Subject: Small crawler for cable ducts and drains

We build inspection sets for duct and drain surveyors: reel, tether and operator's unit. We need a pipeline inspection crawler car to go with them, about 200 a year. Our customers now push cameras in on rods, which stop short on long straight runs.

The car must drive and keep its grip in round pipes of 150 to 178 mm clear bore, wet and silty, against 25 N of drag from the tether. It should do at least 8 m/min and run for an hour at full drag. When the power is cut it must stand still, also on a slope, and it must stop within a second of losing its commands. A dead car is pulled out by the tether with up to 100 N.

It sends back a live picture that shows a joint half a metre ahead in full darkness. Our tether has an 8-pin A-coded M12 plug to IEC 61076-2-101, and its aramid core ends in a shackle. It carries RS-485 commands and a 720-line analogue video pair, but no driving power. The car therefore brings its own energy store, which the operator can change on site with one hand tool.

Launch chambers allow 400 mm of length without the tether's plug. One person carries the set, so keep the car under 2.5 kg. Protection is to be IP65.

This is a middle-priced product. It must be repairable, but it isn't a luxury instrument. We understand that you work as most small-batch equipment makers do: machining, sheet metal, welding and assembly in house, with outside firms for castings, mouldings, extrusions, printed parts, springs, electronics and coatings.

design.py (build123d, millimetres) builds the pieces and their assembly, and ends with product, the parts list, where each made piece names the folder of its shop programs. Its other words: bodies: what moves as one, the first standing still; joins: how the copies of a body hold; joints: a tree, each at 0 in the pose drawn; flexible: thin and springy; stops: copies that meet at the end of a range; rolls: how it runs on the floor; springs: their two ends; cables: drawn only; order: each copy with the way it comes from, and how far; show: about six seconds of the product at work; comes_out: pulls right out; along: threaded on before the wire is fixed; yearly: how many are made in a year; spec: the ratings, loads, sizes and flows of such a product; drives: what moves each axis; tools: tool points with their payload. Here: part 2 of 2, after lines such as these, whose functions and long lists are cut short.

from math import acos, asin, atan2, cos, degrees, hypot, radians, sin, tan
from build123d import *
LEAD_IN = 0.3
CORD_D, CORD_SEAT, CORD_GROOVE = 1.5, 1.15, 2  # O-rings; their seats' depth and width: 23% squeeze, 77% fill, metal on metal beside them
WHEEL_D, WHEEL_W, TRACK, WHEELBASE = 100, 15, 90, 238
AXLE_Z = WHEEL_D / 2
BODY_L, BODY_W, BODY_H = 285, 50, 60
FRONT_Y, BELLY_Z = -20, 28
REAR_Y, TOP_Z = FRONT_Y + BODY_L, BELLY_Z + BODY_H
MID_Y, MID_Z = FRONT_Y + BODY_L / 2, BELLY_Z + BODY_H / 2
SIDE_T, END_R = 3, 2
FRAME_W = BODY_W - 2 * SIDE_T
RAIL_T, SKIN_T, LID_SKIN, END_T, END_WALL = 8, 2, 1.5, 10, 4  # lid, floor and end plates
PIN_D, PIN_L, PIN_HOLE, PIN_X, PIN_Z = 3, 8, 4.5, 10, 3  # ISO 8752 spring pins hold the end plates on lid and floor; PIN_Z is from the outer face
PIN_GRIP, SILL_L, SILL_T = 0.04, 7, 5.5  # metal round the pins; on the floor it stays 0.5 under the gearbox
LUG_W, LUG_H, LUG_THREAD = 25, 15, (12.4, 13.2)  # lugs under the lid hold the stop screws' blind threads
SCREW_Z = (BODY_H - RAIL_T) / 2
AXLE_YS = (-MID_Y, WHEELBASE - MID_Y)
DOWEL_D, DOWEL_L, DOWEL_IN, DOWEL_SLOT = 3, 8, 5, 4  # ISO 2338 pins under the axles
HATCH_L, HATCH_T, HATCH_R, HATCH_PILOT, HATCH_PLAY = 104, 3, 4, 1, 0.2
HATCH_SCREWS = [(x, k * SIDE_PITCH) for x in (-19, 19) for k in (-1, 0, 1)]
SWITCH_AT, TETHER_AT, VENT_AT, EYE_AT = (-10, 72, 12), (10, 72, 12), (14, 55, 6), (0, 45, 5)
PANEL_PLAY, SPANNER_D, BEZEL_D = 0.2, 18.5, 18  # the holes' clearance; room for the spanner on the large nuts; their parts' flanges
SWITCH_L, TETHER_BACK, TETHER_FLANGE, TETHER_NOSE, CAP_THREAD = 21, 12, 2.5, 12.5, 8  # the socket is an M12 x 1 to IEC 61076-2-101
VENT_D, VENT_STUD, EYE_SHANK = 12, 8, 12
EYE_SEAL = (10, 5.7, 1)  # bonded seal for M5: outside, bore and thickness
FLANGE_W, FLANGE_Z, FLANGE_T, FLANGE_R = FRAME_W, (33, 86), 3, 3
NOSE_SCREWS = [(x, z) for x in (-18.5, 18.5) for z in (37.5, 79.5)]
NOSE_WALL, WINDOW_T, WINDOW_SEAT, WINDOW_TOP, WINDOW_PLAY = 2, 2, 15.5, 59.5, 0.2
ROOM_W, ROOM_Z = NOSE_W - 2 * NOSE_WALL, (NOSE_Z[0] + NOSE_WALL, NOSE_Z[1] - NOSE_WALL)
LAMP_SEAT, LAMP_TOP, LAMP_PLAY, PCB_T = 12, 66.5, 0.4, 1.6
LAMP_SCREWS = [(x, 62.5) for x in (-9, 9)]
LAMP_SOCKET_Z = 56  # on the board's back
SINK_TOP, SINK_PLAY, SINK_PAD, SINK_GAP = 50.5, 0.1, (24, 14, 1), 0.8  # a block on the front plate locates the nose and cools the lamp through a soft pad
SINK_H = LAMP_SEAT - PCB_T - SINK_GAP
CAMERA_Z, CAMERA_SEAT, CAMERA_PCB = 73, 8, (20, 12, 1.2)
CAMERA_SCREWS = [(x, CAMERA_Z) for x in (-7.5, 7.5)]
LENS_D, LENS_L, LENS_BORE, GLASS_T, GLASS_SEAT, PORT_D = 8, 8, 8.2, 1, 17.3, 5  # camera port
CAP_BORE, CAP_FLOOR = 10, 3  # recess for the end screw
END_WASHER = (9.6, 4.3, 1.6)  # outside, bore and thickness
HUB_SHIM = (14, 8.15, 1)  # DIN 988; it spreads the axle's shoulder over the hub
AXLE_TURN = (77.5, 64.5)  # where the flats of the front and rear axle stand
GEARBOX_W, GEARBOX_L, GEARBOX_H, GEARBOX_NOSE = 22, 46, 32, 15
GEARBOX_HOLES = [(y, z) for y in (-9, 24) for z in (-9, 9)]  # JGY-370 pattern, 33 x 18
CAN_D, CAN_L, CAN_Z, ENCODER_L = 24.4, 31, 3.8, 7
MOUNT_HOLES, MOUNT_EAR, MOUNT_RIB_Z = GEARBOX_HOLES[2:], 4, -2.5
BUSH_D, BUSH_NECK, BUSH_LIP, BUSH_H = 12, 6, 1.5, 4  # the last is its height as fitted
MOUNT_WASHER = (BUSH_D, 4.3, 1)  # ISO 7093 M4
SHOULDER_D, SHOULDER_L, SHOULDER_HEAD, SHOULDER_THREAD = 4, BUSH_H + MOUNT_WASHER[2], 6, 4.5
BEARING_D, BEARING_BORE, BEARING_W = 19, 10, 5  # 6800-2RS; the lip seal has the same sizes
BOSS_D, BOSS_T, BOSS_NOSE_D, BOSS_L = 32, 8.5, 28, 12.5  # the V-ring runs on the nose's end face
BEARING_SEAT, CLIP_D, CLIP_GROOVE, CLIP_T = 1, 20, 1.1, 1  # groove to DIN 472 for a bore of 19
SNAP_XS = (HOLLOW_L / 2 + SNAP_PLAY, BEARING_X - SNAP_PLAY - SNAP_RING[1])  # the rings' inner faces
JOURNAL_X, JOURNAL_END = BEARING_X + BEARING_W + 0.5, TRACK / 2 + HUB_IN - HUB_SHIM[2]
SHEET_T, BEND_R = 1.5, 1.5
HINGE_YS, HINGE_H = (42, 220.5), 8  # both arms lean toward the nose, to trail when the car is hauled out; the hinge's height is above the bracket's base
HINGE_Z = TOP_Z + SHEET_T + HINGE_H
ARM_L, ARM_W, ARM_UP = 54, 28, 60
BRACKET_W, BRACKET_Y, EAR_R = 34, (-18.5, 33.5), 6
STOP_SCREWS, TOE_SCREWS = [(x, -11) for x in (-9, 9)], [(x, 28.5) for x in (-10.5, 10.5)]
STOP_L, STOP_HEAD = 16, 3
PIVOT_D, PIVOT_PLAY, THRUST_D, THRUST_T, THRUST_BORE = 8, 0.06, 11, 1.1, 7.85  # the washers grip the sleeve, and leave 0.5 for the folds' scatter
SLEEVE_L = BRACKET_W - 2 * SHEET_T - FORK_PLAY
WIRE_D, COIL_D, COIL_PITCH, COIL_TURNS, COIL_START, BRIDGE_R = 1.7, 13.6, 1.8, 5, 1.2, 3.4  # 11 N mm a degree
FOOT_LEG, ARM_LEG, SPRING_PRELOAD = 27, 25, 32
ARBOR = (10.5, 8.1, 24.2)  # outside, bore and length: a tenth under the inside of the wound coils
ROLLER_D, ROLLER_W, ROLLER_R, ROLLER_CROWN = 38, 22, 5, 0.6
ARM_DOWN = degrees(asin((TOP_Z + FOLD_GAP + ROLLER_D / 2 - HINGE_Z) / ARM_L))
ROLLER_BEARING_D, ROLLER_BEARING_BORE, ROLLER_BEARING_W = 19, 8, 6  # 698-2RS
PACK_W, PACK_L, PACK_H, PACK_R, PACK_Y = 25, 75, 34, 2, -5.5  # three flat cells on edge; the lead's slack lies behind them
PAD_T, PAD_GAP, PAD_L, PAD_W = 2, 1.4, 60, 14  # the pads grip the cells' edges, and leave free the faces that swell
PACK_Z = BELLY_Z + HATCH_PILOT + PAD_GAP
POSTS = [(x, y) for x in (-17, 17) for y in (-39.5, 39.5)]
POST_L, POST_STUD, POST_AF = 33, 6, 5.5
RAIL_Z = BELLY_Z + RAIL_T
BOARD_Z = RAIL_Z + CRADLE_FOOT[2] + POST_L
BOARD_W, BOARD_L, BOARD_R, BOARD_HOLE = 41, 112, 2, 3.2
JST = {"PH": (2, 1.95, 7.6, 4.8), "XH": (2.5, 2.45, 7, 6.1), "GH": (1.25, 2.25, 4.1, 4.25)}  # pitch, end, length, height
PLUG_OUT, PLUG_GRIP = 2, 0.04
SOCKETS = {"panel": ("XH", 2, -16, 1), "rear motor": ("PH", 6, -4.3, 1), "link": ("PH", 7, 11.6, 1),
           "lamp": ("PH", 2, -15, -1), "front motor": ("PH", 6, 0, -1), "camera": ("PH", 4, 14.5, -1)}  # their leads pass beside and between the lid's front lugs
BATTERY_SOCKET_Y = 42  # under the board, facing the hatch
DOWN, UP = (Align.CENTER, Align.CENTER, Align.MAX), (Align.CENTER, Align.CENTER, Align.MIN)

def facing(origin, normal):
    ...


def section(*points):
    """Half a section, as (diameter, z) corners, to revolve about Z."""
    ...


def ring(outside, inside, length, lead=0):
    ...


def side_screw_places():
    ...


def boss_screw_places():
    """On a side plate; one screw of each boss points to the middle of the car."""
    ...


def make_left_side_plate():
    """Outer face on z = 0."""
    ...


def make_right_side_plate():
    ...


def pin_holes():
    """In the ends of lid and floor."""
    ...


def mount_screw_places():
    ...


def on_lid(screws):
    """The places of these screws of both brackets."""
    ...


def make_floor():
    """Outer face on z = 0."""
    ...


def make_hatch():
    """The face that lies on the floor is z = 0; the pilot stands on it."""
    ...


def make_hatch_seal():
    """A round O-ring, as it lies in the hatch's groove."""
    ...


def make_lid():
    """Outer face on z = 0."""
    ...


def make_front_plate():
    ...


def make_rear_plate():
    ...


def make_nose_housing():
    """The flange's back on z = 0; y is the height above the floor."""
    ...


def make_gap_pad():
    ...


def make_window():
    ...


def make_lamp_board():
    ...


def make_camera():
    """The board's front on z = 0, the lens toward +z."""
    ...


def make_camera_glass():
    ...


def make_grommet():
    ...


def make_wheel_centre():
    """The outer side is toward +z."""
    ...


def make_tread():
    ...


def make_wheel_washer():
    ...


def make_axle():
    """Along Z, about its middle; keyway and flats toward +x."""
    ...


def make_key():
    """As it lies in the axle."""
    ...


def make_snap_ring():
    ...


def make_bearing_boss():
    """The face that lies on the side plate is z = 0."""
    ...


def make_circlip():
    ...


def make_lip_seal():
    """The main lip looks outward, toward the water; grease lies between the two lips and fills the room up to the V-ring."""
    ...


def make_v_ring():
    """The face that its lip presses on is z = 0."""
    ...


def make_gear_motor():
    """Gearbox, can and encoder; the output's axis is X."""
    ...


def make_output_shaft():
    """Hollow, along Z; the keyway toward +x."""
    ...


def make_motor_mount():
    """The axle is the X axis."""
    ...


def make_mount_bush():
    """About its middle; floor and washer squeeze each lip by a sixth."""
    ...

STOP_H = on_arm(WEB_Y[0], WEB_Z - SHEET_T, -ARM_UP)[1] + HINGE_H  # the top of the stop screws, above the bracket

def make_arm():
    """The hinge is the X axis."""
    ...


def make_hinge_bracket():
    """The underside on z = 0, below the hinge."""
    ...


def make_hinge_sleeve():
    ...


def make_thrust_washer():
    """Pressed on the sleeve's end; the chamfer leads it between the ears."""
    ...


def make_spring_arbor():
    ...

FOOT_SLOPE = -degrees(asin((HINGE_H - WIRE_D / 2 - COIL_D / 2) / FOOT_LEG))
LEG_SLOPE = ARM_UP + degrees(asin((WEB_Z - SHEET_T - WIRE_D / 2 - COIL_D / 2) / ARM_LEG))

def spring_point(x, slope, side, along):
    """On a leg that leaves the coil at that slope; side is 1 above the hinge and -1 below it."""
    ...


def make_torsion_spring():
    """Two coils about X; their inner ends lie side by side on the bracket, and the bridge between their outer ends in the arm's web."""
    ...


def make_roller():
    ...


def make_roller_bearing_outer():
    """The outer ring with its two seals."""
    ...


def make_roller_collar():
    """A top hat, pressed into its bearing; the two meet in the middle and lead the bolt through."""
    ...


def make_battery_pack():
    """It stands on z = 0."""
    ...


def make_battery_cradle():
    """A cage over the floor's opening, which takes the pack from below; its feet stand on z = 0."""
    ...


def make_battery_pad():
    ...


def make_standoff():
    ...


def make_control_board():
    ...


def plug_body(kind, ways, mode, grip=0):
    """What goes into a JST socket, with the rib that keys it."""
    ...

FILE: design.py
def jst_socket(kind, ways):
    """Side entry; it stands on z = 0 with its mouth at y = 0, open toward +y."""
    pitch, end, length, height = JST[kind]
    with BuildPart() as part:
        Box(pitch * (ways - 1) + 2 * end, length, height, align=(Align.CENTER, Align.MAX, Align.MIN))
        plug_body(kind, ways, Mode.SUBTRACT)
    return part.part


def jst_plug(kind, ways):
    pitch, end, length, height = JST[kind]
    with BuildPart() as part:
        with Locations((0, 0, height / 2)):
            Box(pitch * (ways - 1) + 2 * end - 0.2, PLUG_OUT, height - 0.6, align=(Align.CENTER, Align.MIN, Align.CENTER))
        plug_body(kind, ways, Mode.ADD, PLUG_GRIP)
    return part.part


def make_power_switch():
    """The panel's face is z = 0, the body below it."""
    with BuildPart() as part:
        revolve(section((0, 2.2), (8.6, 2.2), (8.6, 1.2), (9.2, 1.2), (9.2, 1.6), (BEZEL_D - 1.6, 1.6), (BEZEL_D, 0.8), (BEZEL_D, 0), (12, 0), (12, -11),
                        (10.4, -11), (10.4, -17), (0, -17)), Axis.Z)
        with Locations((-2.5, 0, -17), (2.5, 0, -17)):
            Box(0.5, 2.5, SWITCH_L - 17, align=DOWN)
    return part.part


def panel_nut(d, across, thick):
    with BuildPart() as part:
        with BuildSketch():
            RegularPolygon(across / 2, 6, major_radius=False)
            Circle(d / 2, mode=Mode.SUBTRACT)
        extrude(amount=thick)
    return part.part


def o_ring(inside):
    with BuildPart() as part:
        Torus((inside + CORD_D) / 2, CORD_D / 2)
    return part.part


def make_tether_socket():
    """Eight pins in a threaded shell; the flange bears on z = 0."""
    d, floor = TETHER_AT[2], TETHER_NOSE - 8
    with BuildPart() as part:
        revolve(section((0, -TETHER_BACK), (9, -TETHER_BACK), (9, -9), (d, -9), (d, 0), (BEZEL_D, 0), (BEZEL_D, TETHER_FLANGE), (d, TETHER_FLANGE),
                        (d, TETHER_NOSE), (8.3, TETHER_NOSE), (8.3, floor), (0, floor)), Axis.Z)
        with Locations((0, 0, floor)):
            Cylinder(0.4, 6, align=UP)
            with PolarLocations(2.75, 7):
                Cylinder(0.4, 6, align=UP)
    return part.part


def make_socket_cap():
    """Its floor, z = 0, screws down on the socket's rim; the lanyard swivels on the stud."""
    d = TETHER_AT[2]
    with BuildPart() as part:
        revolve(section((0, 0), (d, 0), (d, -CAP_THREAD), (d + 3, -CAP_THREAD), (d + 3, 1), (d + 1, 2), (3, 2), (3, 3), (0, 3)), Axis.Z)
        with PolarLocations(d / 2 + 2, 12):
            Cylinder(0.9, 2 * CAP_THREAD, mode=Mode.SUBTRACT)
    return part.part


def make_vent():
    """The flange bears on z = 0; the membrane closes the bore, under the slotted head."""
    d = VENT_AT[2]
    with BuildPart() as part:
        revolve(section((3.5, -VENT_STUD), (d, -VENT_STUD), (d, 0), (VENT_D, 0), (VENT_D, 3.5), (VENT_D - 2, 4.5), (0, 4.5), (0, 1.5), (3.5, 1.5)), Axis.Z)
        with Locations((0, 0, 2.5)), PolarLocations(0, 3):
            Box(VENT_D, 2.5, 1, mode=Mode.SUBTRACT)
    return part.part


def make_tow_eye():
    with BuildPart() as part:
        Cylinder(6, 4, align=UP)
        Cylinder(2.5, EYE_SHANK, align=DOWN)
        with Locations((0, 0, 11)):
            Torus(7, 2.2, rotation=(90, 0, 0))
    return part.part


def make_wire_clip():
    """A self-adhesive bridge; the leads run along Y."""
    with BuildPart() as part:
        Box(14, 8, 1, align=UP)
        Box(11, 4, 8, align=UP)
        with Locations((0, 0, 1)):
            Box(9, 4, 6, align=UP, mode=Mode.SUBTRACT)
    return part.part


# ---------------------------------------------------------------- standard parts
def hex_key(across, top, depth):
    with BuildSketch(Plane.XY.offset(top), mode=Mode.PRIVATE) as key:
        RegularPolygon(across / 2, 6, major_radius=False)
    extrude(key.sketch, -depth, mode=Mode.SUBTRACT)


def shank(d, length):
    return [(d, 0), (d, 0.12 * d - length), (0.76 * d, -length), (0, -length)]


def button_screw(d, length):
    """ISO 7380"""
    head, high, key = {3: (5.7, 1.65, 2), 4: (7.6, 2.2, 2.5), 5: (9.5, 2.75, 3), 6: (10.5, 3.3, 4)}[d]
    with BuildPart() as part:
        with BuildSketch(Plane.XZ):
            with BuildLine():
                Polyline((head / 2, 0.15 * high), (head / 2, 0), *[(a / 2, z) for a, z in shank(d, length)], (0, high), (0.6 * key, high))
                ThreePointArc((0.6 * key, high), (0.39 * head, 0.64 * high), (head / 2, 0.15 * high))
            make_face()
        revolve(axis=Axis.Z)
        hex_key(key, high, 0.6 * high)
    return part.part


def cap_screw(d, length):
    """ISO 4762"""
    head, key = {2: (3.8, 1.5), 3: (5.5, 2.5)}[d]
    with BuildPart() as part:
        revolve(section((0, d), (head - 0.2 * d, d), (head, 0.9 * d), (head, 0), *shank(d, length)), Axis.Z)
        hex_key(key, d, 0.55 * d)
    return part.part


def shoulder_screw():
    """M3; the shoulder bears on z = 0."""
    top = SHOULDER_L + 3
    with BuildPart() as part:
        revolve(section((0, top), (SHOULDER_HEAD - 2 * LEAD_IN, top), (SHOULDER_HEAD, top - LEAD_IN), (SHOULDER_HEAD, SHOULDER_L),
                        (SHOULDER_D, SHOULDER_L), (SHOULDER_D, 0), *shank(3, SHOULDER_THREAD)), Axis.Z)
        hex_key(2.5, top, 2)
    return part.part


def nut(d, across, high, insert=0):
    """A hexagon nut; with insert, the crown that holds a nylon ring."""
    corner = across / cos(radians(30))
    edge = (corner - across) / 2 * tan(radians(38))
    with BuildPart() as part:
        with BuildSketch():
            RegularPolygon(across / 2, 6, major_radius=False)
        extrude(amount=high)
        revolve(section((0, 0), (across, 0), (corner, edge), (corner, high - edge), (across, high), (0, high)), Axis.Z, mode=Mode.INTERSECT)
        if insert:
            revolve(section((0, high), (0.94 * across, high), (0.8 * across, high + insert), (0, high + insert)), Axis.Z)
        Cylinder(d / 2, high + insert, align=UP, mode=Mode.SUBTRACT)
    return part.part


def dowel():
    with BuildPart() as part:
        Cylinder(DOWEL_D / 2, DOWEL_L, align=UP)
        chamfer(part.edges().filter_by(GeomType.CIRCLE), LEAD_IN)
    return part.part


def spring_pin():
    """ISO 8752, about its middle, as it sits in its holes."""
    with BuildPart() as part:
        Cylinder((PIN_D + PIN_GRIP) / 2, PIN_L)
        chamfer(part.edges().filter_by(GeomType.CIRCLE), LEAD_IN)
        Cylinder(0.9, PIN_L, mode=Mode.SUBTRACT)
        Box(PIN_D, 0.3, PIN_L, align=(Align.MIN, Align.CENTER, Align.CENTER), mode=Mode.SUBTRACT)
    return part.part


# ---------------------------------------------------------------- places
def place(origin, z_dir, x_dir):
    return Location(Plane(origin, x_dir=x_dir, z_dir=z_dir))


AXLES = [(0, 1, AXLE_TURN[0]), (WHEELBASE, -1, AXLE_TURN[1])]  # y, the way to the middle, the flats' angle
DRIVES = [Location((0, y, AXLE_Z), (0, 0, 90 - 90 * way)) for y, way, _ in AXLES]
HINGES = [Location((0, y, HINGE_Z), (0, 0, 180)) for y in HINGE_YS]
ARMS = [hinge * Rot(ARM_UP, 0, 0) for hinge in HINGES]
HINGE_AT = [hinge.position for hinge in HINGES]
ROLLER_AT = [(arm * Pos(0, ARM_L, 0)).position for arm in ARMS]
FLOOR, LID = Pos(0, MID_Y, BELLY_Z), Location((0, MID_Y, TOP_Z), (0, 180, 0))
NOSE = place((0, FRONT_Y, 0), (0, -1, 0), (1, 0, 0))
BOARD = Pos(0, MID_Y, BOARD_Z)
PACK = Pos(0, MID_Y + PACK_Y, PACK_Z)
LAMP_SOCKET = NOSE * place((0, LAMP_SOCKET_Z, LAMP_SEAT - PCB_T), (0, 0, -1), (-1, 0, 0))
BATTERY_SOCKET = BOARD * place((0, BATTERY_SOCKET_Y - JST["XH"][3] / 2, -JST["XH"][2]), (0, 1, 0), (1, 0, 0))
CLIP_AT = Pos(0, 16, AXLE_Z + GEARBOX_H / 2)


def turning(x):
    """At x from the middle on each end of both axles, looking outward and turned with the axle."""
    return [place((s * x, y, AXLE_Z), (s, 0, 0), (0, cos(radians(a)), sin(radians(a)))) for y, _, a in AXLES for s in (-1, 1)]


def on_bosses(z):
    return [place((s * (BODY_W / 2 + z), y, AXLE_Z), (s, 0, 0), (0, way, 0)) for y, way, _ in AXLES for s in (-1, 1)]


def across(points, x, way):
    """On each of the points, at x, looking toward way * x."""
    return [place((x, p.Y, p.Z), (way, 0, 0), (0, 0, 1)) for p in points]


def both_sides(points, x):
    return [spot for p in points for s in (-1, 1) for spot in across([p], s * x, s)]


def on_tail(at, depth=0, way=1):
    return place((at[0], REAR_Y + depth, at[1]), (0, way, 0), (1, 0, 0))


def socket_place(name):
    _, _, x, end = SOCKETS[name]
    return BOARD * Location((x, end * BOARD_L / 2, PCB_T), (0, 0, 90 - 90 * end))


if __name__ == "__main__":
    wheel_centre, tread, v_ring, key = make_wheel_centre(), make_tread(), make_v_ring(), make_key()
    axle, bearing_boss, circlip, snap_ring, lip_seal = make_axle(), make_bearing_boss(), make_circlip(), make_snap_ring(), make_lip_seal()
    gear_motor, output_shaft, motor_mount, mount_bush = make_gear_motor(), make_output_shaft(), make_motor_mount(), make_mount_bush()
    arm, bracket, sleeve, thrust_washer = make_arm(), make_hinge_bracket(), make_hinge_sleeve(), make_thrust_washer()
    spring, arbor, roller, collar = make_torsion_spring(), make_spring_arbor(), make_roller(), make_roller_collar()
    pad, standoff, pin, end_pin = make_battery_pad(), make_standoff(), dowel(), spring_pin()
    axle_outer, axle_inner = ring(BEARING_D, 13, BEARING_W, LEAD_IN), ring(12.9, BEARING_BORE, BEARING_W)
    roller_outer, roller_inner = make_roller_bearing_outer(), ring(11.5, ROLLER_BEARING_BORE, ROLLER_BEARING_W)
    m3x8, m3x6, m4x10, m5x40, m6x35 = [button_screw(*size) for size in ((3, 8), (3, 6), (4, 10), (5, 40), (6, 35))]
    stop_screw, cap_m2x5, mount_screw = cap_screw(3, STOP_L), cap_screw(2, 5), shoulder_screw()
    nut_m3, nut_m5, nut_m6 = nut(3, 5.5, 2.4), nut(5, 8, 4.7, 1.5), nut(6, 10, 5.2, 1.8)
    wheel_washer, hub_shim, mount_washer = make_wheel_washer(), ring(*HUB_SHIM), ring(*MOUNT_WASHER)
    motor_socket, motor_plug = jst_socket("PH", 6), jst_plug("PH", 6)
    at_heel, at_toe = [[hinge * Pos(x, y, -HINGE_H) for hinge in HINGES for x, y in screws] for screws in (STOP_SCREWS, TOE_SCREWS)]

    assembly = Compound(children=[
        FLOOR * make_floor(),  # Floor-1
        LID * make_lid(),  # Lid-1
        place((0, FRONT_Y, MID_Z), (0, 1, 0), (-1, 0, 0)) * make_front_plate(),  # Front plate-1
        place((0, REAR_Y, MID_Z), (0, -1, 0), (1, 0, 0)) * make_rear_plate(),  # Rear plate-1
        *[plate * facing(*hole) * end_pin for plate in (FLOOR, LID) for hole in pin_holes()],  # Spring pin
        place((-BODY_W / 2, MID_Y, MID_Z), (1, 0, 0), (0, 1, 0)) * make_left_side_plate(),  # Left side plate-1
        place((BODY_W / 2, MID_Y, MID_Z), (-1, 0, 0), (0, -1, 0)) * make_right_side_plate(),  # Right side plate-1
        FLOOR * make_hatch(),  # Hatch-1
        FLOOR * Pos(0, 0, -CORD_SEAT / 2) * make_hatch_seal(),  # Hatch seal-1
        *[FLOOR * facing((x, y, -HATCH_T), (0, 0, -1)) * m3x8 for x, y in HATCH_SCREWS],  # Hatch screw
        *[facing((s * BODY_W / 2, MID_Y + y, MID_Z + z), (s, 0, 0)) * m3x8 for s in (-1, 1) for y, z in side_screw_places()],  # Side screw
        *[facing((s * (FRAME_W / 2 - DOWEL_IN), MID_Y + y, MID_Z - SCREW_Z), (s, 0, 0)) * pin for s in (-1, 1) for y in AXLE_YS],  # Dowel
        NOSE * make_nose_housing(),  # Nose housing-1
        NOSE * Pos(0, (ROOM_Z[0] + SINK_TOP) / 2, SINK_H + SINK_GAP / 2) * make_gap_pad(),  # Gap pad-1
        *[NOSE * Pos(x, z, FLANGE_T) * m3x8 for x, z in NOSE_SCREWS],  # Nose screw
        NOSE * Pos(0, 0, WINDOW_SEAT - WINDOW_T) * make_window(),  # Window-1
        NOSE * Pos(0, 0, LAMP_SEAT - PCB_T) * make_lamp_board(),  # Lamp board-1
        *[NOSE * facing((x, z, LAMP_SEAT - PCB_T), (0, 0, -1)) * cap_m2x5 for x, z in LAMP_SCREWS],  # Lamp screw
        LAMP_SOCKET * jst_socket("GH", 2),  # Lamp board socket-1
        LAMP_SOCKET * jst_plug("GH", 2),  # Lamp board plug-1
        NOSE * Pos(0, CAMERA_Z, CAMERA_SEAT) * make_camera(),  # Camera-1
        NOSE * Pos(0, CAMERA_Z, GLASS_SEAT - GLASS_T) * make_camera_glass(),  # Camera glass-1
        *[NOSE * facing((x, z, CAMERA_SEAT - CAMERA_PCB[2]), (0, 0, -1)) * cap_m2x5 for x, z in CAMERA_SCREWS],  # Camera screw
        facing((0, FRONT_Y, CAMERA_Z), (0, 1, 0)) * make_grommet(),  # Grommet-1
        *[drive * gear_motor for drive in DRIVES],  # Gear motor
        *[spot * output_shaft for spot in turning(0)[1::2]],  # Output shaft
        *[drive * motor_mount for drive in DRIVES],  # Motor mount
        *[drive * facing((GEARBOX_W / 2 + SHEET_T, y, z), (1, 0, 0)) * m3x6 for drive in DRIVES for y, z in MOUNT_HOLES],  # Gearbox screw
        *[Pos(x, MID_Y + y, RAIL_Z + BUSH_H / 2) * mount_bush for x, y in mount_screw_places()],  # Mount bush
        *[Pos(x, MID_Y + y, RAIL_Z + BUSH_H) * mount_washer for x, y in mount_screw_places()],  # Mount washer
        *[Pos(x, MID_Y + y, RAIL_Z) * mount_screw for x, y in mount_screw_places()],  # Mount screw
        *[spot * axle for spot in turning(0)[1::2]],  # Axle
        *[spot * key for spot in turning(0)[1::2]],  # Key
        *[spot * snap_ring for x in SNAP_XS for spot in turning(x)],  # Snap ring
        *[spot * bearing_boss for spot in on_bosses(0)],  # Bearing boss
        *[facing((s * (BODY_W / 2 - SIDE_T), MID_Y + y, MID_Z + z), (-s, 0, 0)) * m3x8 for s in (-1, 1) for y, z in boss_screw_places()],  # Boss screw
        *[spot * axle_outer for spot in on_bosses(BEARING_SEAT)],  # Axle bearing outer
        *[spot * axle_inner for spot in on_bosses(BEARING_SEAT)],  # Axle bearing inner
        *[spot * circlip for spot in on_bosses(BEARING_SEAT + BEARING_W)],  # Circlip
        *[spot * lip_seal for spot in on_bosses(BOSS_L - BEARING_W)],  # Lip seal
        *[spot * hub_shim for spot in turning(JOURNAL_END)],  # Hub shim
        *[spot * v_ring for spot in turning(BODY_W / 2 + BOSS_L)],  # V-ring
        *[spot * wheel_centre for spot in turning(TRACK / 2)],  # Wheel centre
        *[spot * tread for spot in turning(TRACK / 2)],  # Tread
        *[spot * wheel_washer for spot in turning(TRACK / 2 + CAP_FLOOR)],  # Wheel washer
        *[spot * m4x10 for spot in turning(TRACK / 2 + CAP_FLOOR + END_WASHER[2])],  # Wheel screw
        *[hinge * Pos(0, 0, -HINGE_H - SHEET_T) * bracket for hinge in HINGES],  # Hinge bracket
        *[spot * nut_m3 for spot in at_heel],  # Stop nut
        *[spot * Pos(0, 0, STOP_H - STOP_HEAD) * stop_screw for spot in at_heel],  # Stop screw
        *[spot * m3x6 for spot in at_toe],  # Bracket toe screw
        *[spot * sleeve for spot in across(HINGE_AT, -SLEEVE_L / 2, 1)],  # Hinge sleeve
        *[spot * thrust_washer for spot in both_sides(HINGE_AT, SLEEVE_L / 2 - THRUST_T)],  # Thrust washer
        *[spot * m5x40 for spot in across(HINGE_AT, BRACKET_W / 2, 1)],  # Hinge bolt
        *[spot * nut_m5 for spot in across(HINGE_AT, -BRACKET_W / 2, -1)],  # Hinge nut
        *[hinge * spring for hinge in HINGES],  # Torsion spring
        *[spot * arbor for spot in across(HINGE_AT, -ARBOR[2] / 2, 1)],  # Spring arbor
        *[spot * arm for spot in ARMS],  # Arm
        *[spot * roller for spot in across(ROLLER_AT, 0, 1)],  # Roller
        *[spot * roller_outer for spot in both_sides(ROLLER_AT, ROLLER_W / 2 - ROLLER_BEARING_W)],  # Roller bearing outer
        *[spot * roller_inner for spot in both_sides(ROLLER_AT, ROLLER_W / 2 - ROLLER_BEARING_W)],  # Roller bearing inner
        *[spot * collar for spot in both_sides(ROLLER_AT, 0)],  # Roller collar
        *[spot * m6x35 for spot in across(ROLLER_AT, ARM_W / 2, 1)],  # Roller bolt
        *[spot * nut_m6 for spot in across(ROLLER_AT, -ARM_W / 2, -1)],  # Roller nut
        Pos(0, MID_Y, RAIL_Z) * make_battery_cradle(),  # Battery cradle-1
        *[PACK * Pos(0, 0, z) * pad for z in (-PAD_GAP, PACK_H + PAD_GAP - PAD_T)],  # Battery pad
        PACK * make_battery_pack(),  # Battery pack-1
        *[BOARD * Pos(x, y, -POST_L) * standoff for x, y in POSTS],  # Standoff
        BOARD * make_control_board(),  # Control board-1
        *[BOARD * Pos(x, y, PCB_T) * m3x6 for x, y in POSTS],  # Board screw
        *[socket_place(name) * motor_socket for name in ("front motor", "rear motor")],  # Motor socket
        *[socket_place(name) * motor_plug for name in ("front motor", "rear motor")],  # Motor plug
        BATTERY_SOCKET * jst_socket("XH", 3),  # Battery socket-1
        BATTERY_SOCKET * jst_plug("XH", 3),  # Battery plug-1
        socket_place("panel") * jst_socket("XH", 2),  # Panel socket-1
        socket_place("panel") * jst_plug("XH", 2),  # Panel plug-1
        socket_place("link") * jst_socket("PH", 7),  # Link socket-1
        socket_place("link") * jst_plug("PH", 7),  # Link plug-1
        socket_place("lamp") * jst_socket("PH", 2),  # Lamp socket-1
        socket_place("lamp") * jst_plug("PH", 2),  # Lamp plug-1
        socket_place("camera") * jst_socket("PH", 4),  # Camera socket-1
        socket_place("camera") * jst_plug("PH", 4),  # Camera plug-1
        CLIP_AT * make_wire_clip(),  # Wire clip-1
        on_tail(SWITCH_AT, -CORD_SEAT / 2) * o_ring(SWITCH_AT[2] + 1),  # Switch seal-1
        on_tail(SWITCH_AT) * make_power_switch(),  # Power switch-1
        on_tail(SWITCH_AT, -END_WALL, -1) * panel_nut(12, 14, 2),  # Switch nut-1
        on_tail(TETHER_AT, -CORD_SEAT / 2) * o_ring(TETHER_AT[2] + 1),  # Socket seal-1
        on_tail(TETHER_AT) * make_tether_socket(),  # Tether socket-1
        on_tail(TETHER_AT, -END_WALL, -1) * panel_nut(12, 14, 3),  # Socket nut-1
        on_tail(TETHER_AT, TETHER_NOSE) * make_socket_cap(),  # Socket cap-1
        on_tail(VENT_AT, -CORD_SEAT / 2) * o_ring(VENT_AT[2] + 1),  # Vent seal-1
        on_tail(VENT_AT) * make_vent(),  # Vent-1
        on_tail(VENT_AT, -END_WALL, -1) * panel_nut(6, 8, 2),  # Vent nut-1
        on_tail(EYE_AT) * ring(*EYE_SEAL),  # Eye seal-1
        on_tail(EYE_AT, EYE_SEAL[2]) * make_tow_eye(),  # Tow eye-1
        on_tail(EYE_AT, -END_WALL, -1) * nut_m5,  # Eye nut-1
    ])


# ---------------------------------------------------------------- product
def copies(name, *numbers):
    return [f"{name}-{n}" for n in numbers]


def run(name, first, last):
    return copies(name, *range(first, last + 1))


def made(folder, material, finish):
    return {"folder": folder, "material": material, "finish": finish}


def bought(name, finish, material, grams, **more):
    return {"bought": name, "finish": finish, "material": material, "grams": grams, **more}


def stainless(name):
    return {"bought": name, "finish": "stainless steel", "material": "stainless steel 304"}


def thread(male, d, pitch, start, end):
    return {"male": male, "d": d, "pitch": pitch, "from": list(start), "to": list(end)}


def connector(name, grams):
    return bought(name, "white plastic", "PA6 V0", grams)


def put(names, way, travel):
    return {"put": names, "from": list(way), "travel": travel}


def lead(d, colour, *way):
    """A cable inside the body, through (point, direction) pairs."""
    return {"d": d, "finish": f"{colour} silicone", "through": [["frame", list(p), list(t)] for p, t in way]}


def plug_end(name, way=None):
    """Where the wires leave a plug on the control board: its middle, or one of its ways."""
    kind, ways, x, end = SOCKETS[name]
    pitch, _, _, height = JST[kind]
    return x + (0 if way is None else ((ways + 1) / 2 - way) * pitch * end), MID_Y + end * (BOARD_L / 2 + PLUG_OUT), BOARD_Z + PCB_T + height / 2


AFT, FORE, RISE, SINK, LEFT, RIGHT = (0, 1, 0), (0, -1, 0), (0, 0, 1), (0, 0, -1), (-1, 0, 0), (1, 0, 0)
OUT = {1: LEFT, 2: RIGHT, 3: LEFT, 4: RIGHT}  # the side of the car that each of four copies is on
IN = {1: RIGHT, 2: LEFT, 3: RIGHT, 4: LEFT}
ALU, STEEL = "aluminium 6061-T6", "stainless steel 304"
MOTOR = "4632-370 worm gear motor 12 V 48 rpm, 12500 rpm winding and 260:1, hollow output 10 F7 with keyway, Hall encoder"
SIDES = {1: "Left side plate-1", 2: "Right side plate-1"}

def motor_lead(name, axle, way):
    """Six-core ribbon, given by its thickness: up from the encoder in a loop to its plug."""
    x, y, z = plug_end(name)
    start = (0, axle + way * (GEARBOX_L - GEARBOX_NOSE + CAN_L), AXLE_Z + CAN_Z + CAN_D / 2 + 0.8)
    turn, out = axle + way * 50, (0, -way, 0)
    return lead(1, "grey", (start, out), ((x / 4, turn, start[2]), out), ((x / 2, turn - way * 4.1, (start[2] + z) / 2), RISE),
                ((x * 0.75, turn, z), (0, way, 0)), ((x, y, z), (0, way, 0)))


def battery_lead(way, colour):
    """Down the pack's end and up again, so that the pack comes out of the hatch before it is unplugged."""
    x, near, far, low = (way - 2) * JST["XH"][0], MID_Y + PACK_Y + PACK_L / 2 + 0.6, MID_Y + BATTERY_SOCKET_Y, PACK_Z + 6
    return lead(1.5, colour, ((x, near, PACK_Z + PACK_H - 3), SINK), ((x, near, low), SINK), ((x, (near + far) / 2, low - (far - near) / 2), AFT),
                ((x, far, low), RISE), ((x, far, BOARD_Z - JST["XH"][2] - PLUG_OUT), RISE))


def tail_lead(d, colour, start, at, side, depth):
    """From a plug on the board, under the lid's lug, to a part in the rear plate."""
    (x, y, z), tag = start, REAR_Y - depth
    under = (at[0] + side, MID_Y + on_lid(STOP_SCREWS)[-1][1], TOP_Z - LUG_H - d / 2 - 1)
    return lead(d, colour, ((x, y, z), AFT), ((x, y + 12, z), AFT), (under, AFT), ((at[0] + side, tag, at[1]), AFT))


def lamp_lead(way, colour):
    x, y, z = plug_end("lamp", way)
    side = (way - 1.5) * JST["GH"][0]
    start = (LAMP_SOCKET * Pos(0, PLUG_OUT, JST["GH"][3] / 2)).position
    low, rise_y = CAMERA_Z - 1.6, FRONT_Y - 4.2
    return lead(0.8, colour, ((side, start.Y, start.Z), RISE), ((side, rise_y, low - 3), RISE), ((side, rise_y + 3, low), AFT),
                ((side, FRONT_Y + 8, low), AFT), ((side - 2.5, 12, low - 1), AFT), ((side - 2.5, 20, low - 1), AFT), ((x, y - 16, z), AFT), ((x, y, z), AFT))


def camera_lead():
    x, y, z = plug_end("camera")
    high = CAMERA_Z + 1
    return lead(2.4, "black", ((0, FRONT_Y - CAMERA_SEAT + 3, high), AFT), ((0, FRONT_Y + 8, high), AFT), ((2, 12, 70.5), AFT),
                ((2, 20, 70.5), AFT), ((x, y - 14, z), AFT), ((x, y, z), AFT))


def lanyard():
    """From the cap's stud to the tow eye."""
    (x, z, _), y = TETHER_AT, REAR_Y + TETHER_NOSE + 3
    return {"d": 1, "finish": "black nylon", "through": [["cap", [x, y, z], AFT], ["frame", [x + 8, y + 4, z - 14], SINK], ["frame", [x - 1, REAR_Y + 12, EYE_AT[1]], LEFT]]}


def axle_body(k):
    pair = (2 * k - 1, 2 * k)
    ends = ("Snap ring", "Axle bearing inner", "Hub shim", "V-ring", "Wheel centre", "Tread", "Wheel washer", "Wheel screw")
    return [f"Axle-{k}", f"Key-{k}", f"Output shaft-{k}", *copies("Snap ring", *[n + 4 for n in pair]), *[c for name in ends for c in copies(name, *pair)]]


def arm_body(k):
    pair = (2 * k - 1, 2 * k)
    return [*[f"{name}-{k}" for name in ("Arm", "Roller bolt", "Roller nut")], *copies("Roller bearing inner", *pair),
            *copies("Roller collar", *pair)]


def drive_steps(k):
    side, turn, pair = (RIGHT, LEFT)[k - 1], radians(AXLE_TURN[k - 1]), (2 * k - 1, 2 * k)
    return [{"group": f"mount {k}", "steps": [{"put": [f"Motor mount-{k}"]}, put([f"Mount bush-{k}"], RISE, 10)]},
            {"group": f"axle {k}", "steps": [{"put": [f"Axle-{k}"]}, put([f"Key-{k}"], (0, cos(turn), sin(turn)), 10)]},
            {"group": f"drive {k}", "steps": [
                {"put": [f"Gear motor-{k}", f"Output shaft-{k}"]}, put([f"@mount {k}"], side, 30), put(copies("Gearbox screw", *pair), side, 25),
                put([f"@axle {k}"], side, 65), *[put([f"Snap ring-{n + more}"], OUT[n], 40) for more in (0, 4) for n in pair]]},
            put([f"@drive {k}"], RISE, 50), {"put": [f"Mount washer-{k}"], "path": [[0, 0, 2], [20 * side[0], 0, 0]]}, put([f"Mount screw-{k}"], RISE, 40)]


def side_steps(n):
    """The side passes over both axles with its bosses empty, and closes square onto its sealant."""
    count = len(side_screw_places())
    return [{"group": f"side {n}", "steps": [{"put": [SIDES[n]]}, put(copies("Bearing boss", n, n + 2), OUT[n], 20),
                                             put(run("Boss screw", 6 * n - 5, 6 * n), IN[n], 15)]},
            put([f"@side {n}"], OUT[n], 40), put(run("Side screw", count * (n - 1) + 1, count * n), OUT[n], 15)]


def bearing_steps():
    """A sleeve presses on both rings at once, while the axle's other end stands bare on the anvil. Clips and seals follow once all four are in."""
    return [*[put([f"Axle bearing outer-{n}", f"Axle bearing inner-{n}"], OUT[n], 25) for n in OUT],
            *[put([f"{name}-{n}"], OUT[n], 20) for n in OUT for name in ("Circlip", "Lip seal")]]


def arm_steps(k):
    pair = (2 * k - 1, 2 * k)
    along = tuple((ROLLER_AT[k - 1] - HINGE_AT[k - 1]).normalized())
    # Each collar is pressed into its loose bearing, whose inner ring lies on a hollow anvil; the bearing is then pressed into the roller by its outer ring
    return [*[{"group": f"roller bearing {n}", "steps": [
                {"put": [f"Roller bearing outer-{n}", f"Roller bearing inner-{n}"]}, put([f"Roller collar-{n}"], OUT[n], 15)]} for n in pair],
            {"group": f"roller {k}", "steps": [{"put": [f"Roller-{k}"]}, *[put([f"@roller bearing {n}"], OUT[n], 15) for n in pair]]},
            {"group": f"spring {k}", "steps": [{"put": [f"Torsion spring-{k}"]}, put([f"Spring arbor-{k}"], RIGHT, 30)]},
            {"group": f"arm {k}", "steps": [
                {"put": [f"Arm-{k}"]}, put([f"@roller {k}"], along, 40), put([f"Roller bolt-{k}"], RIGHT, 40), put([f"Roller nut-{k}"], LEFT, 15),
                put([f"@spring {k}"], SINK, 30), put([f"Hinge sleeve-{k}"], RIGHT, 40),
                *[put([f"Thrust washer-{n}"], OUT[n], 10) for n in pair]]},
            *[{"group": f"stop {n}", "steps": [{"put": [f"Stop screw-{n}"]}, put([f"Stop nut-{n}"], SINK, 20)]} for n in pair],
            put([f"Hinge bracket-{k}"], RISE, 20), put(copies("Bracket toe screw", *pair), RISE, 20), *[put([f"@stop {n}"], RISE, 20) for n in pair],
            # Pressed down until its heels stand on the bracket, the arm has wound its spring and lies in line with the ears' holes
            put([f"@arm {k}"], RISE, 30), put([f"Hinge bolt-{k}"], RIGHT, 45), put([f"Hinge nut-{k}"], LEFT, 15)]


def wheel_steps(n):
    return [{"group": f"wheel {n}", "steps": [{"put": [f"Wheel centre-{n}"]}, put([f"Tread-{n}"], OUT[n], 20), put([f"V-ring-{n}"], IN[n], 10)]},
            put([f"Hub shim-{n}"], OUT[n], 15), put([f"@wheel {n}"], OUT[n], 25), put([f"Wheel washer-{n}"], OUT[n], 15), put([f"Wheel screw-{n}"], OUT[n], 20)]


BOARD_SOCKETS = ["Motor socket-1", "Motor socket-2", "Battery socket-1", "Panel socket-1", "Link socket-1", "Lamp socket-1", "Camera socket-1"]
RAILS, ENDS = ["Floor-1", "Lid-1"], ["Front plate-1", "Rear plate-1"]
ARM_NAMES = {1: "front", 2: "rear"}

product = {
    "name": "Pipeline inspection crawler car",
    "yearly": 200,
    "pieces": {
        "Floor": made("floor", ALU, "aluminium"),
        "Lid": made("lid", ALU, "aluminium"),
        "Front plate": made("front_plate", ALU, "aluminium"),
        "Rear plate": made("rear_plate", ALU, "aluminium"),
        "Left side plate": made("left_side_plate", ALU, "aluminium"),
        "Right side plate": made("right_side_plate", ALU, "aluminium"),
        "Hatch": made("hatch", ALU, "aluminium"),
        "Nose housing": made("nose_housing", ALU, "aluminium"),
        "Window": made("window", "PC", "clear"),
        "Lamp board": made("lamp_board", "FR4", "black plastic"),
        "Control board": made("control_board", "FR4", "green plastic"),
        "Motor mount": made("motor_mount", STEEL, "stainless steel"),
        "Axle": made("axle", "stainless steel 420", "stainless steel"),
        "Bearing boss": made("bearing_boss", ALU, "aluminium"),
        "Wheel centre": made("wheel_centre", ALU, "black anodised"),
        "Wheel washer": made("wheel_washer", "stainless steel 303", "stainless steel"),
        "Tread": made("tread", "rubber NBR", "black rubber"),
        "Hinge bracket": made("hinge_bracket", STEEL, "stainless steel"),
        "Arm": made("arm", STEEL, "stainless steel"),
        "Hinge sleeve": made("hinge_sleeve", "phosphor bronze", "bronze"),
        "Thrust washer": made("thrust_washer", "PA6", "white plastic"),
        "Spring arbor": made("spring_arbor", "PA6", "black plastic"),
        "Torsion spring": made("torsion_spring", "stainless spring steel 301", "stainless steel"),
        "Roller": made("roller", "PA6", "#e2e2c4 plastic"),
        "Roller collar": made("roller_collar", "stainless steel 303", "stainless steel"),
        "Battery cradle": made("battery_cradle", "PA12", "dark grey plastic"),
        "Battery pad": made("battery_pad", "foam", "black foam"),
        **{name: stainless("ISO7380 M3x8") for name in ("Side screw", "Nose screw", "Boss screw", "Hatch screw")},
        **{name: stainless("ISO4762 M2x5") for name in ("Lamp screw", "Camera screw")},
        **{name: stainless("ISO7380 M3x6") for name in ("Board screw", "Bracket toe screw", "Gearbox screw")},
        "Mount screw": {**stainless("shoulder screw M3, shoulder 4 x 5"), "threads": [thread(True, 3, 0.5, (0, 0, 0), (0, 0, -SHOULDER_THREAD))]},
        "Mount bush": bought("anti-vibration grommet 4 x 12 for 1.5 sheet", "black rubber", "rubber EPDM", 0.4),
        "Mount washer": stainless("large washer ISO 7093 M4, 4.3 x 12 x 1"),
        "Stop screw": stainless(f"ISO4762 M3x{STOP_L}"),
        "Stop nut": stainless("ISO4032 M3"),
        "Key": stainless("parallel key DIN 6885 A 3x3x16"),
        "Hub shim": stainless("shim ring DIN 988 8x14x1"),
        "Spring pin": {**stainless("slotted spring pin ISO 8752 3x8"), "flexible": True},
        "Snap ring": {**stainless("snap ring for shafts SW 10 x 0.8"), "flexible": True},
        "Wheel screw": stainless("ISO7380 M4x10"),
        "Hinge bolt": stainless("ISO7380 M5x40"),
        "Hinge nut": stainless("ISO7040 M5"),
        "Roller bolt": stainless("ISO7380 M6x35"),
        "Roller nut": stainless("ISO7040 M6"),
        "Eye nut": stainless("ISO7040 M5"),
        "Dowel": stainless("ISO2338 3x8"),
        "Circlip": {**stainless("circlip for bores with inverted lugs, JV 19x1"), "flexible": True},
        **{f"Axle bearing {half}": stainless("BEARING 6800") for half in ("outer", "inner")},
        **{f"Roller bearing {half}": stainless("BEARING 698") for half in ("outer", "inner")},
        "Hatch seal": bought("O-ring 74 x 1.5 NBR", "black rubber", "rubber NBR", 0.5),
        "Gap pad": bought("thermal gap pad 24 x 14 x 1, 3 W/mK, tacky", "grey rubber", "silicone", 1),
        "Lip seal": bought("radial shaft seal 10x19x5 NBR, two lips, stainless spring", "black rubber", "rubber NBR", 1.5),
        "V-ring": bought("V-ring V-18A NBR", "black rubber", "rubber NBR", 0.8),
        "Gear motor": bought(MOTOR, "zinc steel", "zinc", 155, threads=[
            thread(False, 3, 0.5, (GEARBOX_W / 2, y, z), (GEARBOX_W / 2 - 6, y, z)) for y, z in GEARBOX_HOLES]),
        "Output shaft": bought(MOTOR, "steel", "steel C45", 17),
        "Camera": bought("analogue camera module AHD 720p 5 V 0.6 W, twisted-pair output, 20 x 12, with lens and lead", "black plastic", "FR4", 2),
        "Camera glass": bought("glass disc 8 x 1", "clear", "glass", 0.1),
        "Grommet": bought("split rubber grommet for an 11 mm hole in a 4 mm wall", "black rubber", "rubber EPDM", 0.5),
        "Battery pack": bought("Li-ion battery pack 3S1P of flat cells, 75 x 34 x 25, 11.1 V 2.2 Ah with protection board and thermistor", "blue plastic", "PVC", 145),
        "Wire clip": bought("self-adhesive cable clip 14 x 8", "white plastic", "PA6", 0.3),
        "Standoff": bought("hexagon standoff M3 x 33 + 6, male-female, aluminium", "aluminium", ALU, 2.3, threads=[
            thread(True, 3, 0.5, (0, 0, 0), (0, 0, -POST_STUD)), thread(False, 3, 0.5, (0, 0, POST_L), (0, 0, POST_L - 7))]),
        "Motor socket": connector("JST S6B-PH-K socket 2 A", 0.4),
        "Motor plug": connector("JST PHR-6 plug 2 A", 0.4),
        "Battery socket": connector("JST B3B-XH-A socket 3 A", 0.4),
        "Battery plug": connector("JST XHP-3 plug 3 A", 0.4),
        "Panel socket": connector("JST S2B-XH-A socket 3 A", 0.3),
        "Panel plug": connector("JST XHP-2 plug 3 A", 0.3),
        "Link socket": connector("JST S7B-PH-K socket 2 A", 0.5),
        "Link plug": connector("JST PHR-7 plug 2 A", 0.5),
        "Lamp socket": connector("JST S2B-PH-K socket 2 A", 0.2),
        "Lamp plug": connector("JST PHR-2 plug 2 A", 0.2),
        "Camera socket": connector("JST S4B-PH-K socket 2 A", 0.3),
        "Camera plug": connector("JST PHR-4 plug 2 A", 0.3),
        "Lamp board socket": connector("JST SM02B-GHS-TB socket 1 A", 0.1),
        "Lamp board plug": connector("JST GHR-02V-S plug 1 A", 0.1),
        "Power switch": bought("latching push switch 12 mm, bezel 18, IP67 24 V 3 A", "stainless steel", STEEL, 9, threads=[thread(True, 12, 0.75, (0, 0, 0), (0, 0, -11))]),
        "Switch nut": bought("panel nut M12x0.75", "nickel", "brass C360", 1, threads=[thread(False, 12, 0.75, (0, 0, 0), (0, 0, 2))]),
        "Tether socket": bought("M12 panel connector, 8 pins, A-coded, IP67 30 V 2 A", "nickel", "brass C360", 14, threads=[
            thread(True, 12, 1, (0, 0, 0), (0, 0, -9)), thread(True, 12, 1, (0, 0, TETHER_FLANGE), (0, 0, TETHER_NOSE))]),
        "Socket nut": bought("panel nut M12x1", "nickel", "brass C360", 1.5, threads=[thread(False, 12, 1, (0, 0, 0), (0, 0, 3))]),
        "Socket cap": bought("M12 screw cap IP67 with liner and lanyard", "black plastic", "PA6", 1.5, threads=[thread(False, 12, 1, (0, 0, 0), (0, 0, -CAP_THREAD))]),
        "Vent": bought("breather vent M6x0.75 IP67, ePTFE membrane that bursts at 1 bar", "stainless steel", STEEL, 3.5,
                       threads=[thread(True, 6, 0.75, (0, 0, 0), (0, 0, -VENT_STUD))]),
        "Vent nut": bought("panel nut M6x0.75", "nickel", "brass C360", 0.4, threads=[thread(False, 6, 0.75, (0, 0, 0), (0, 0, 2))]),
        **{f"{name} seal": bought(f"ORING {at[2] + 1}x{CORD_D}", "black rubber", "rubber NBR", 0.1)
           for name, at in (("Switch", SWITCH_AT), ("Socket", TETHER_AT), ("Vent", VENT_AT))},
        "Eye seal": bought("bonded sealing washer M5, NBR", "black rubber", "rubber NBR", 0.3),  # a steel ring with a rubber lip
        "Tow eye": bought("eye bolt M5x12 A2", "stainless steel", STEEL, 9, threads=[thread(True, 5, 0.8, (0, 0, 0), (0, 0, -EYE_SHANK))]),
    },
    "bodies": {
        "frame": ["Floor-1"],
        "cap": ["Socket cap-1"],
        **{f"{end} axle": axle_body(k) for k, end in ARM_NAMES.items()},
        **{f"{end} arm": arm_body(k) for k, end in ARM_NAMES.items()},
        **{f"{end} roller": [f"Roller-{k}", *copies("Roller bearing outer", 2 * k - 1, 2 * k)] for k, end in ARM_NAMES.items()},
    },
    # But for the hatch's, every screw without a locknut or jam nut is set with thread locker, which is not listed
    "joins": [
        *[[pin, "Floor-1", "press"] for pin in run("Dowel", 1, 4)],
        *[[f"Spring pin-{k + 1}", plate, "press"] for k in range(8) for plate in (RAILS[k // 4], ENDS[k // 2 % 2])],
        *[[f"Key-{k}", f"Axle-{k}", "press"] for k in (1, 2)],
        *[[f"Snap ring-{n + more}", f"Axle-{(n + 1) // 2}", "snap"] for more in (0, 4) for n in OUT],
        *[join for n in OUT for join in ([f"Axle bearing outer-{n}", f"Bearing boss-{n}", "press"], [f"Axle bearing inner-{n}", f"Axle-{(n + 1) // 2}", "press"],
                                         [f"Circlip-{n}", f"Bearing boss-{n}", "snap"], [f"Lip seal-{n}", f"Bearing boss-{n}", "press"],
                                         [f"V-ring-{n}", f"Wheel centre-{n}", "press"], [f"Tread-{n}", f"Wheel centre-{n}", "glue"])],
        # Should wet nylon swell and let go, the roller stays captive between its two bearings and their collars
        *[join for n in OUT for join in ([f"Roller bearing outer-{n}", f"Roller-{(n + 1) // 2}", "press"], [f"Roller collar-{n}", f"Roller bearing inner-{n}", "press"],
                                         [f"Thrust washer-{n}", f"Hinge sleeve-{(n + 1) // 2}", "press"])],
        # The hull's joints close metal on metal over one unbroken bead of flange sealant each, which fills steps to 0.25; pins and screws carry the load
        *[[rail, end, "glue"] for rail in RAILS for end in ENDS], *[[side, plate, "glue"] for side in SIDES.values() for plate in RAILS + ENDS],
        *[[f"Bearing boss-{n}", SIDES[2 - n % 2], "glue"] for n in OUT], ["Nose housing-1", "Front plate-1", "glue"],
        # Self-adhesive
        ["Wire clip-1", "Gear motor-1", "glue"], ["Gap pad-1", "Front plate-1", "glue"],
        ["Battery pad-1", "Hatch-1", "glue"], ["Battery pad-2", "Battery cradle-1", "glue"],
        ["Window-1", "Nose housing-1", "glue"], ["Camera glass-1", "Nose housing-1", "glue"], ["Grommet-1", "Front plate-1", "snap"],
        *[[f"Mount bush-{k}", f"Motor mount-{k}", "snap"] for k in (1, 2)],
        *[[part, "Control board-1", "solder"] for part in BOARD_SOCKETS], ["Lamp board socket-1", "Lamp board-1", "solder"],
        # Plugs hold by their makers' own detents and latches, and pull out by hand
        *[[socket.replace("socket", "plug"), socket, "press"] for socket in [*BOARD_SOCKETS, "Lamp board socket-1"]],
    ],
    "joints": [
        *[{"name": f"{end} axle", "type": "hinge", "on": "frame", "moves": f"{end} axle", "at": [0, AXLES[k - 1][0], AXLE_Z], "axis": RIGHT}
          for k, end in ARM_NAMES.items()],
        *[{"name": f"{end} arm", "type": "hinge", "on": "frame", "moves": f"{end} arm", "at": tuple(HINGE_AT[k - 1]), "axis": RIGHT,
           "range": [0, ARM_UP - ARM_DOWN]} for k, end in ARM_NAMES.items()],
        *[{"name": f"{end} roller", "type": "hinge", "on": f"{end} arm", "moves": f"{end} roller", "at": tuple(ROLLER_AT[k - 1]), "axis": LEFT}
          for k, end in ARM_NAMES.items()],
        # The cap screws off, and hangs on its lanyard, while the tether or the charger is plugged in
        {"name": "cap", "type": "screw", "on": "frame", "moves": "cap", "at": [TETHER_AT[0], REAR_Y, TETHER_AT[1]], "axis": AFT, "pitch": 1,
         "range": [0, 360 * CAP_THREAD], "comes_out": True},
    ],
    "stops": [{"joint": f"{end} arm", "at": at, "between": pair} for k, end in ARM_NAMES.items()
              for at, pair in ((0, [f"Arm-{k}", f"Stop screw-{2 * k}"]), (ARM_UP - ARM_DOWN, [f"Arm-{k}", f"Hinge bracket-{k}"]))],
    "springs": [{"copy": f"Torsion spring-{k}",
                 "from": ["frame", tuple((HINGES[k - 1] * Pos(spring_point(COIL_START, FOOT_SLOPE, -1, FOOT_LEG))).position)],
                 "to": [f"{end} arm", tuple((HINGES[k - 1] * Pos(spring_point(0, LEG_SLOPE, 1, ARM_LEG))).position)]} for k, end in ARM_NAMES.items()],
    # With the usual 8000 rpm winding: 30 rpm idle, 0.9 N m at 0.55 A, 3.6 stalled at 2 A. With this one: 48 rpm idle, 0.9 at 0.88 A, 5.8 at 5.1 A.
    # The speed is that at 0.9 N m on 11.1 V; the bridges' limit of 1.1 A gives the peak; the worm holds the car without a brake.
    # Both axles pull 36 N at rated torque; the line, the seals and rolling take 30
    "drives": [{"joint": f"{end} axle", "by": [f"Gear motor-{k}", f"Output shaft-{k}"], "rated": 0.9, "peak": 1.15, "speed": 220} for k, end in ARM_NAMES.items()],
    "rolls": {"along": FORE, "wheels": [[f"{ARM_NAMES[(n + 1) // 2]} axle", f"Tread-{n}"] for n in OUT]},
    "tools": [{"on": "Tow eye-1", "at": [EYE_AT[0], REAR_Y + 12, EYE_AT[1]], "payload_kg": 2.5}],  # no weight, but 25 N of drag from the towed line
    # Supply rails
    #   VBAT  battery pack, 11.1 V (12.6 charged), 2.5 A at most: battery lead, J1, self-resetting fuse F1 (2.6 A), J2, panel lead, power switch
    #   VM    from the power switch back to J2; the switch is the stop: it cuts both bridges, the lamp and the logic
    #   +5V   step-down converter U2 from VM, 0.2 A;  +3V3  regulator U3 from +5V, 0.1 A
    #   CHG   the maker's charger (CC/CV 12.6 V, 1 A) plugs into the keyed tether socket: link lead, J7, blocking diode D1, F1. The diode keeps
    #         the pin dead and bars a reversed supply; the charger reads the pack's thermistor through J1 and J7, and runs from 0 to 45 C only
    # Loads and inputs
    #   front motor  bridge U4 (DRV8870, limited to 1.1 A), J3, six-core ribbon; its Hall encoder on +3V3 and two inputs of U1, same ribbon
    #   rear motor   bridge U5, J4, six-core ribbon; its encoder likewise
    #   lamp         from VM into the current sink Q1, 0.18 A at any charge, dimmed by U1, J5, two wires through the grommet
    #   camera       +5V, J6, four-core lead through the grommet; its video pair goes straight on to J7 and up the tether
    #   commands     RS-485 pair of the tether, link lead, J7, TVS array D2, U6; U1 stops both bridges 0.5 s after the signal is lost, or after a stall of 1 s
    #   inclinometer U7 on the board; U1 reports the roll and warns at 45 degrees, but bars neither way. The duct steers; in the
    #                small bores, where its weight does not right it, the wedged car keeps its rated pull to 65 degrees of roll
    # The tether is the towed line: its aramid core is shackled to the tow eye. It belongs to the operator's unit and is left out
    "cables": [
        motor_lead("front motor", 0, 1), motor_lead("rear motor", WHEELBASE, -1),
        battery_lead(1, "red"), battery_lead(2, "white"), battery_lead(3, "black"),
        tail_lead(1.5, "red", plug_end("panel", 1), SWITCH_AT, 2.5, SWITCH_L), tail_lead(1.5, "red", plug_end("panel", 2), SWITCH_AT, -2.5, SWITCH_L),
        tail_lead(4, "grey", plug_end("link"), TETHER_AT, 0, TETHER_BACK),
        lamp_lead(1, "red"), lamp_lead(2, "black"), camera_lead(), lanyard(),
    ],
    "order": [
        {"put": ["Floor-1"]}, put(copies("Dowel", 1, 2), LEFT, 15), put(copies("Dowel", 3, 4), RIGHT, 15),
        put(copies("Spring pin", 1, 2), FORE, 10), put(copies("Spring pin", 3, 4), AFT, 10),
        *drive_steps(1), *drive_steps(2), put(["Wire clip-1"], RISE, 15),
        {"group": "cradle", "steps": [{"put": ["Battery cradle-1"]}, put(["Battery pad-2"], SINK, 40)]},
        put(["@cradle"], RISE, 50), put(run("Standoff", 1, 4), RISE, 50),
        {"group": "control", "steps": [{"put": ["Control board-1"]}, put([s for s in BOARD_SOCKETS if s != "Battery socket-1"], RISE, 15),
                                       put(["Battery socket-1"], SINK, 15)]},
        put(["@control"], RISE, 20), put(run("Board screw", 1, 4), RISE, 20), put(["Motor plug-1"], FORE, 10), put(["Motor plug-2"], AFT, 10),
        {"group": "nose", "steps": [
            {"put": ["Nose housing-1"]}, put(["Window-1", "Camera glass-1"], AFT, 25),
            {"group": "lamp", "steps": [{"put": ["Lamp board-1"]}, put(["Lamp board socket-1"], AFT, 10), put(["Lamp board plug-1"], RISE, 10)]},
            put(["@lamp"], AFT, 25), put(copies("Lamp screw", 1, 2), AFT, 25), put(["Camera-1"], AFT, 25), put(copies("Camera screw", 1, 2), AFT, 25)]},
        {"group": "head", "steps": [
            {"put": ["Front plate-1"]}, put(["Grommet-1"], AFT, 15), put(["Gap pad-1"], FORE, 10), put(["@nose"], FORE, 15), put(run("Nose screw", 1, 4), FORE, 25)]},
        put(["@head"], FORE, 30), put(["Lamp plug-1", "Camera plug-1"], FORE, 10),
        {"group": "tail", "steps": [
            {"put": ["Rear plate-1"]}, put(["Eye seal-1"], AFT, 10), put(["Tow eye-1"], AFT, 20), put(["Eye nut-1"], FORE, 15),
            put(["Vent seal-1"], AFT, 10), put(["Vent-1"], AFT, 15), put(["Vent nut-1"], FORE, 15),
            put(["Switch seal-1"], AFT, 10), put(["Power switch-1"], AFT, 30), put(["Switch nut-1"], FORE, 25),
            put(["Socket seal-1"], AFT, 10), put(["Tether socket-1"], AFT, 20), put(["Socket nut-1"], FORE, 15), put(["Socket cap-1"], AFT, 10)]},
        {"group": "top", "steps": [{"put": ["Lid-1"]}, put(copies("Spring pin", 5, 6), FORE, 10), put(copies("Spring pin", 7, 8), AFT, 10), put(["@tail"], AFT, 30)]},
        # Lid and tail come down just behind their place, and are pressed forward onto the pins; the frame then stands by itself
        {"put": ["@top"], "path": [[0, PIN_L / 2 + 1, 0], [0, 0, BODY_H + 10]]}, put(["Panel plug-1", "Link plug-1"], AFT, 10),
        *side_steps(1), *side_steps(2), *bearing_steps(),
        # The pack goes in last, and comes out again, through the belly: six screws and one plug
        put(["Battery plug-1"], SINK, 50), put(["Battery pack-1"], SINK, 45),
        {"group": "hatch", "steps": [{"put": ["Hatch-1"]}, put(["Hatch seal-1", "Battery pad-1"], RISE, 10)]},
        put(["@hatch"], SINK, 15), put(run("Hatch screw", 1, len(HATCH_SCREWS)), SINK, 15),
        *arm_steps(1), *arm_steps(2),
        *[step for n in OUT for step in wheel_steps(n)],
    ],
    "show": [
        {"light": True, "seconds": 0.5},
        {"move": {"roll": 150}, "seconds": 1, "steady": True},
        {"move": {"roll": 300, "front arm": 45, "front roller": 430}, "seconds": 1, "steady": True},
        {"move": {"roll": 450, "rear arm": 45, "front roller": 860, "rear roller": 430}, "seconds": 1, "steady": True},
        {"move": {"roll": 600, "front roller": 1290, "rear roller": 860}, "seconds": 1, "steady": True},
        {"move": {"roll": 750, "front arm": 0, "front roller": 1720, "rear roller": 1290}, "seconds": 1, "steady": True},
        {"move": {"roll": 900, "rear arm": 0, "rear roller": 1720}, "seconds": 1, "steady": True},
    ],
    "spec": {
        "grams": 1900,
        "size": [None, 105, 163], "volts": 11.1, "watts": 22.3, "ip": 65, "run_hours": 1,
        "loads": [{"on": "Tow eye-1", "newtons": 100, "way": AFT, "at": [EYE_AT[0], REAR_Y + 17, EYE_AT[1]]},  # dragging a dead car out
                  *[{"joint": f"{end} axle", "newton_metres": 1.15} for end in ARM_NAMES.values()]],
    },
}
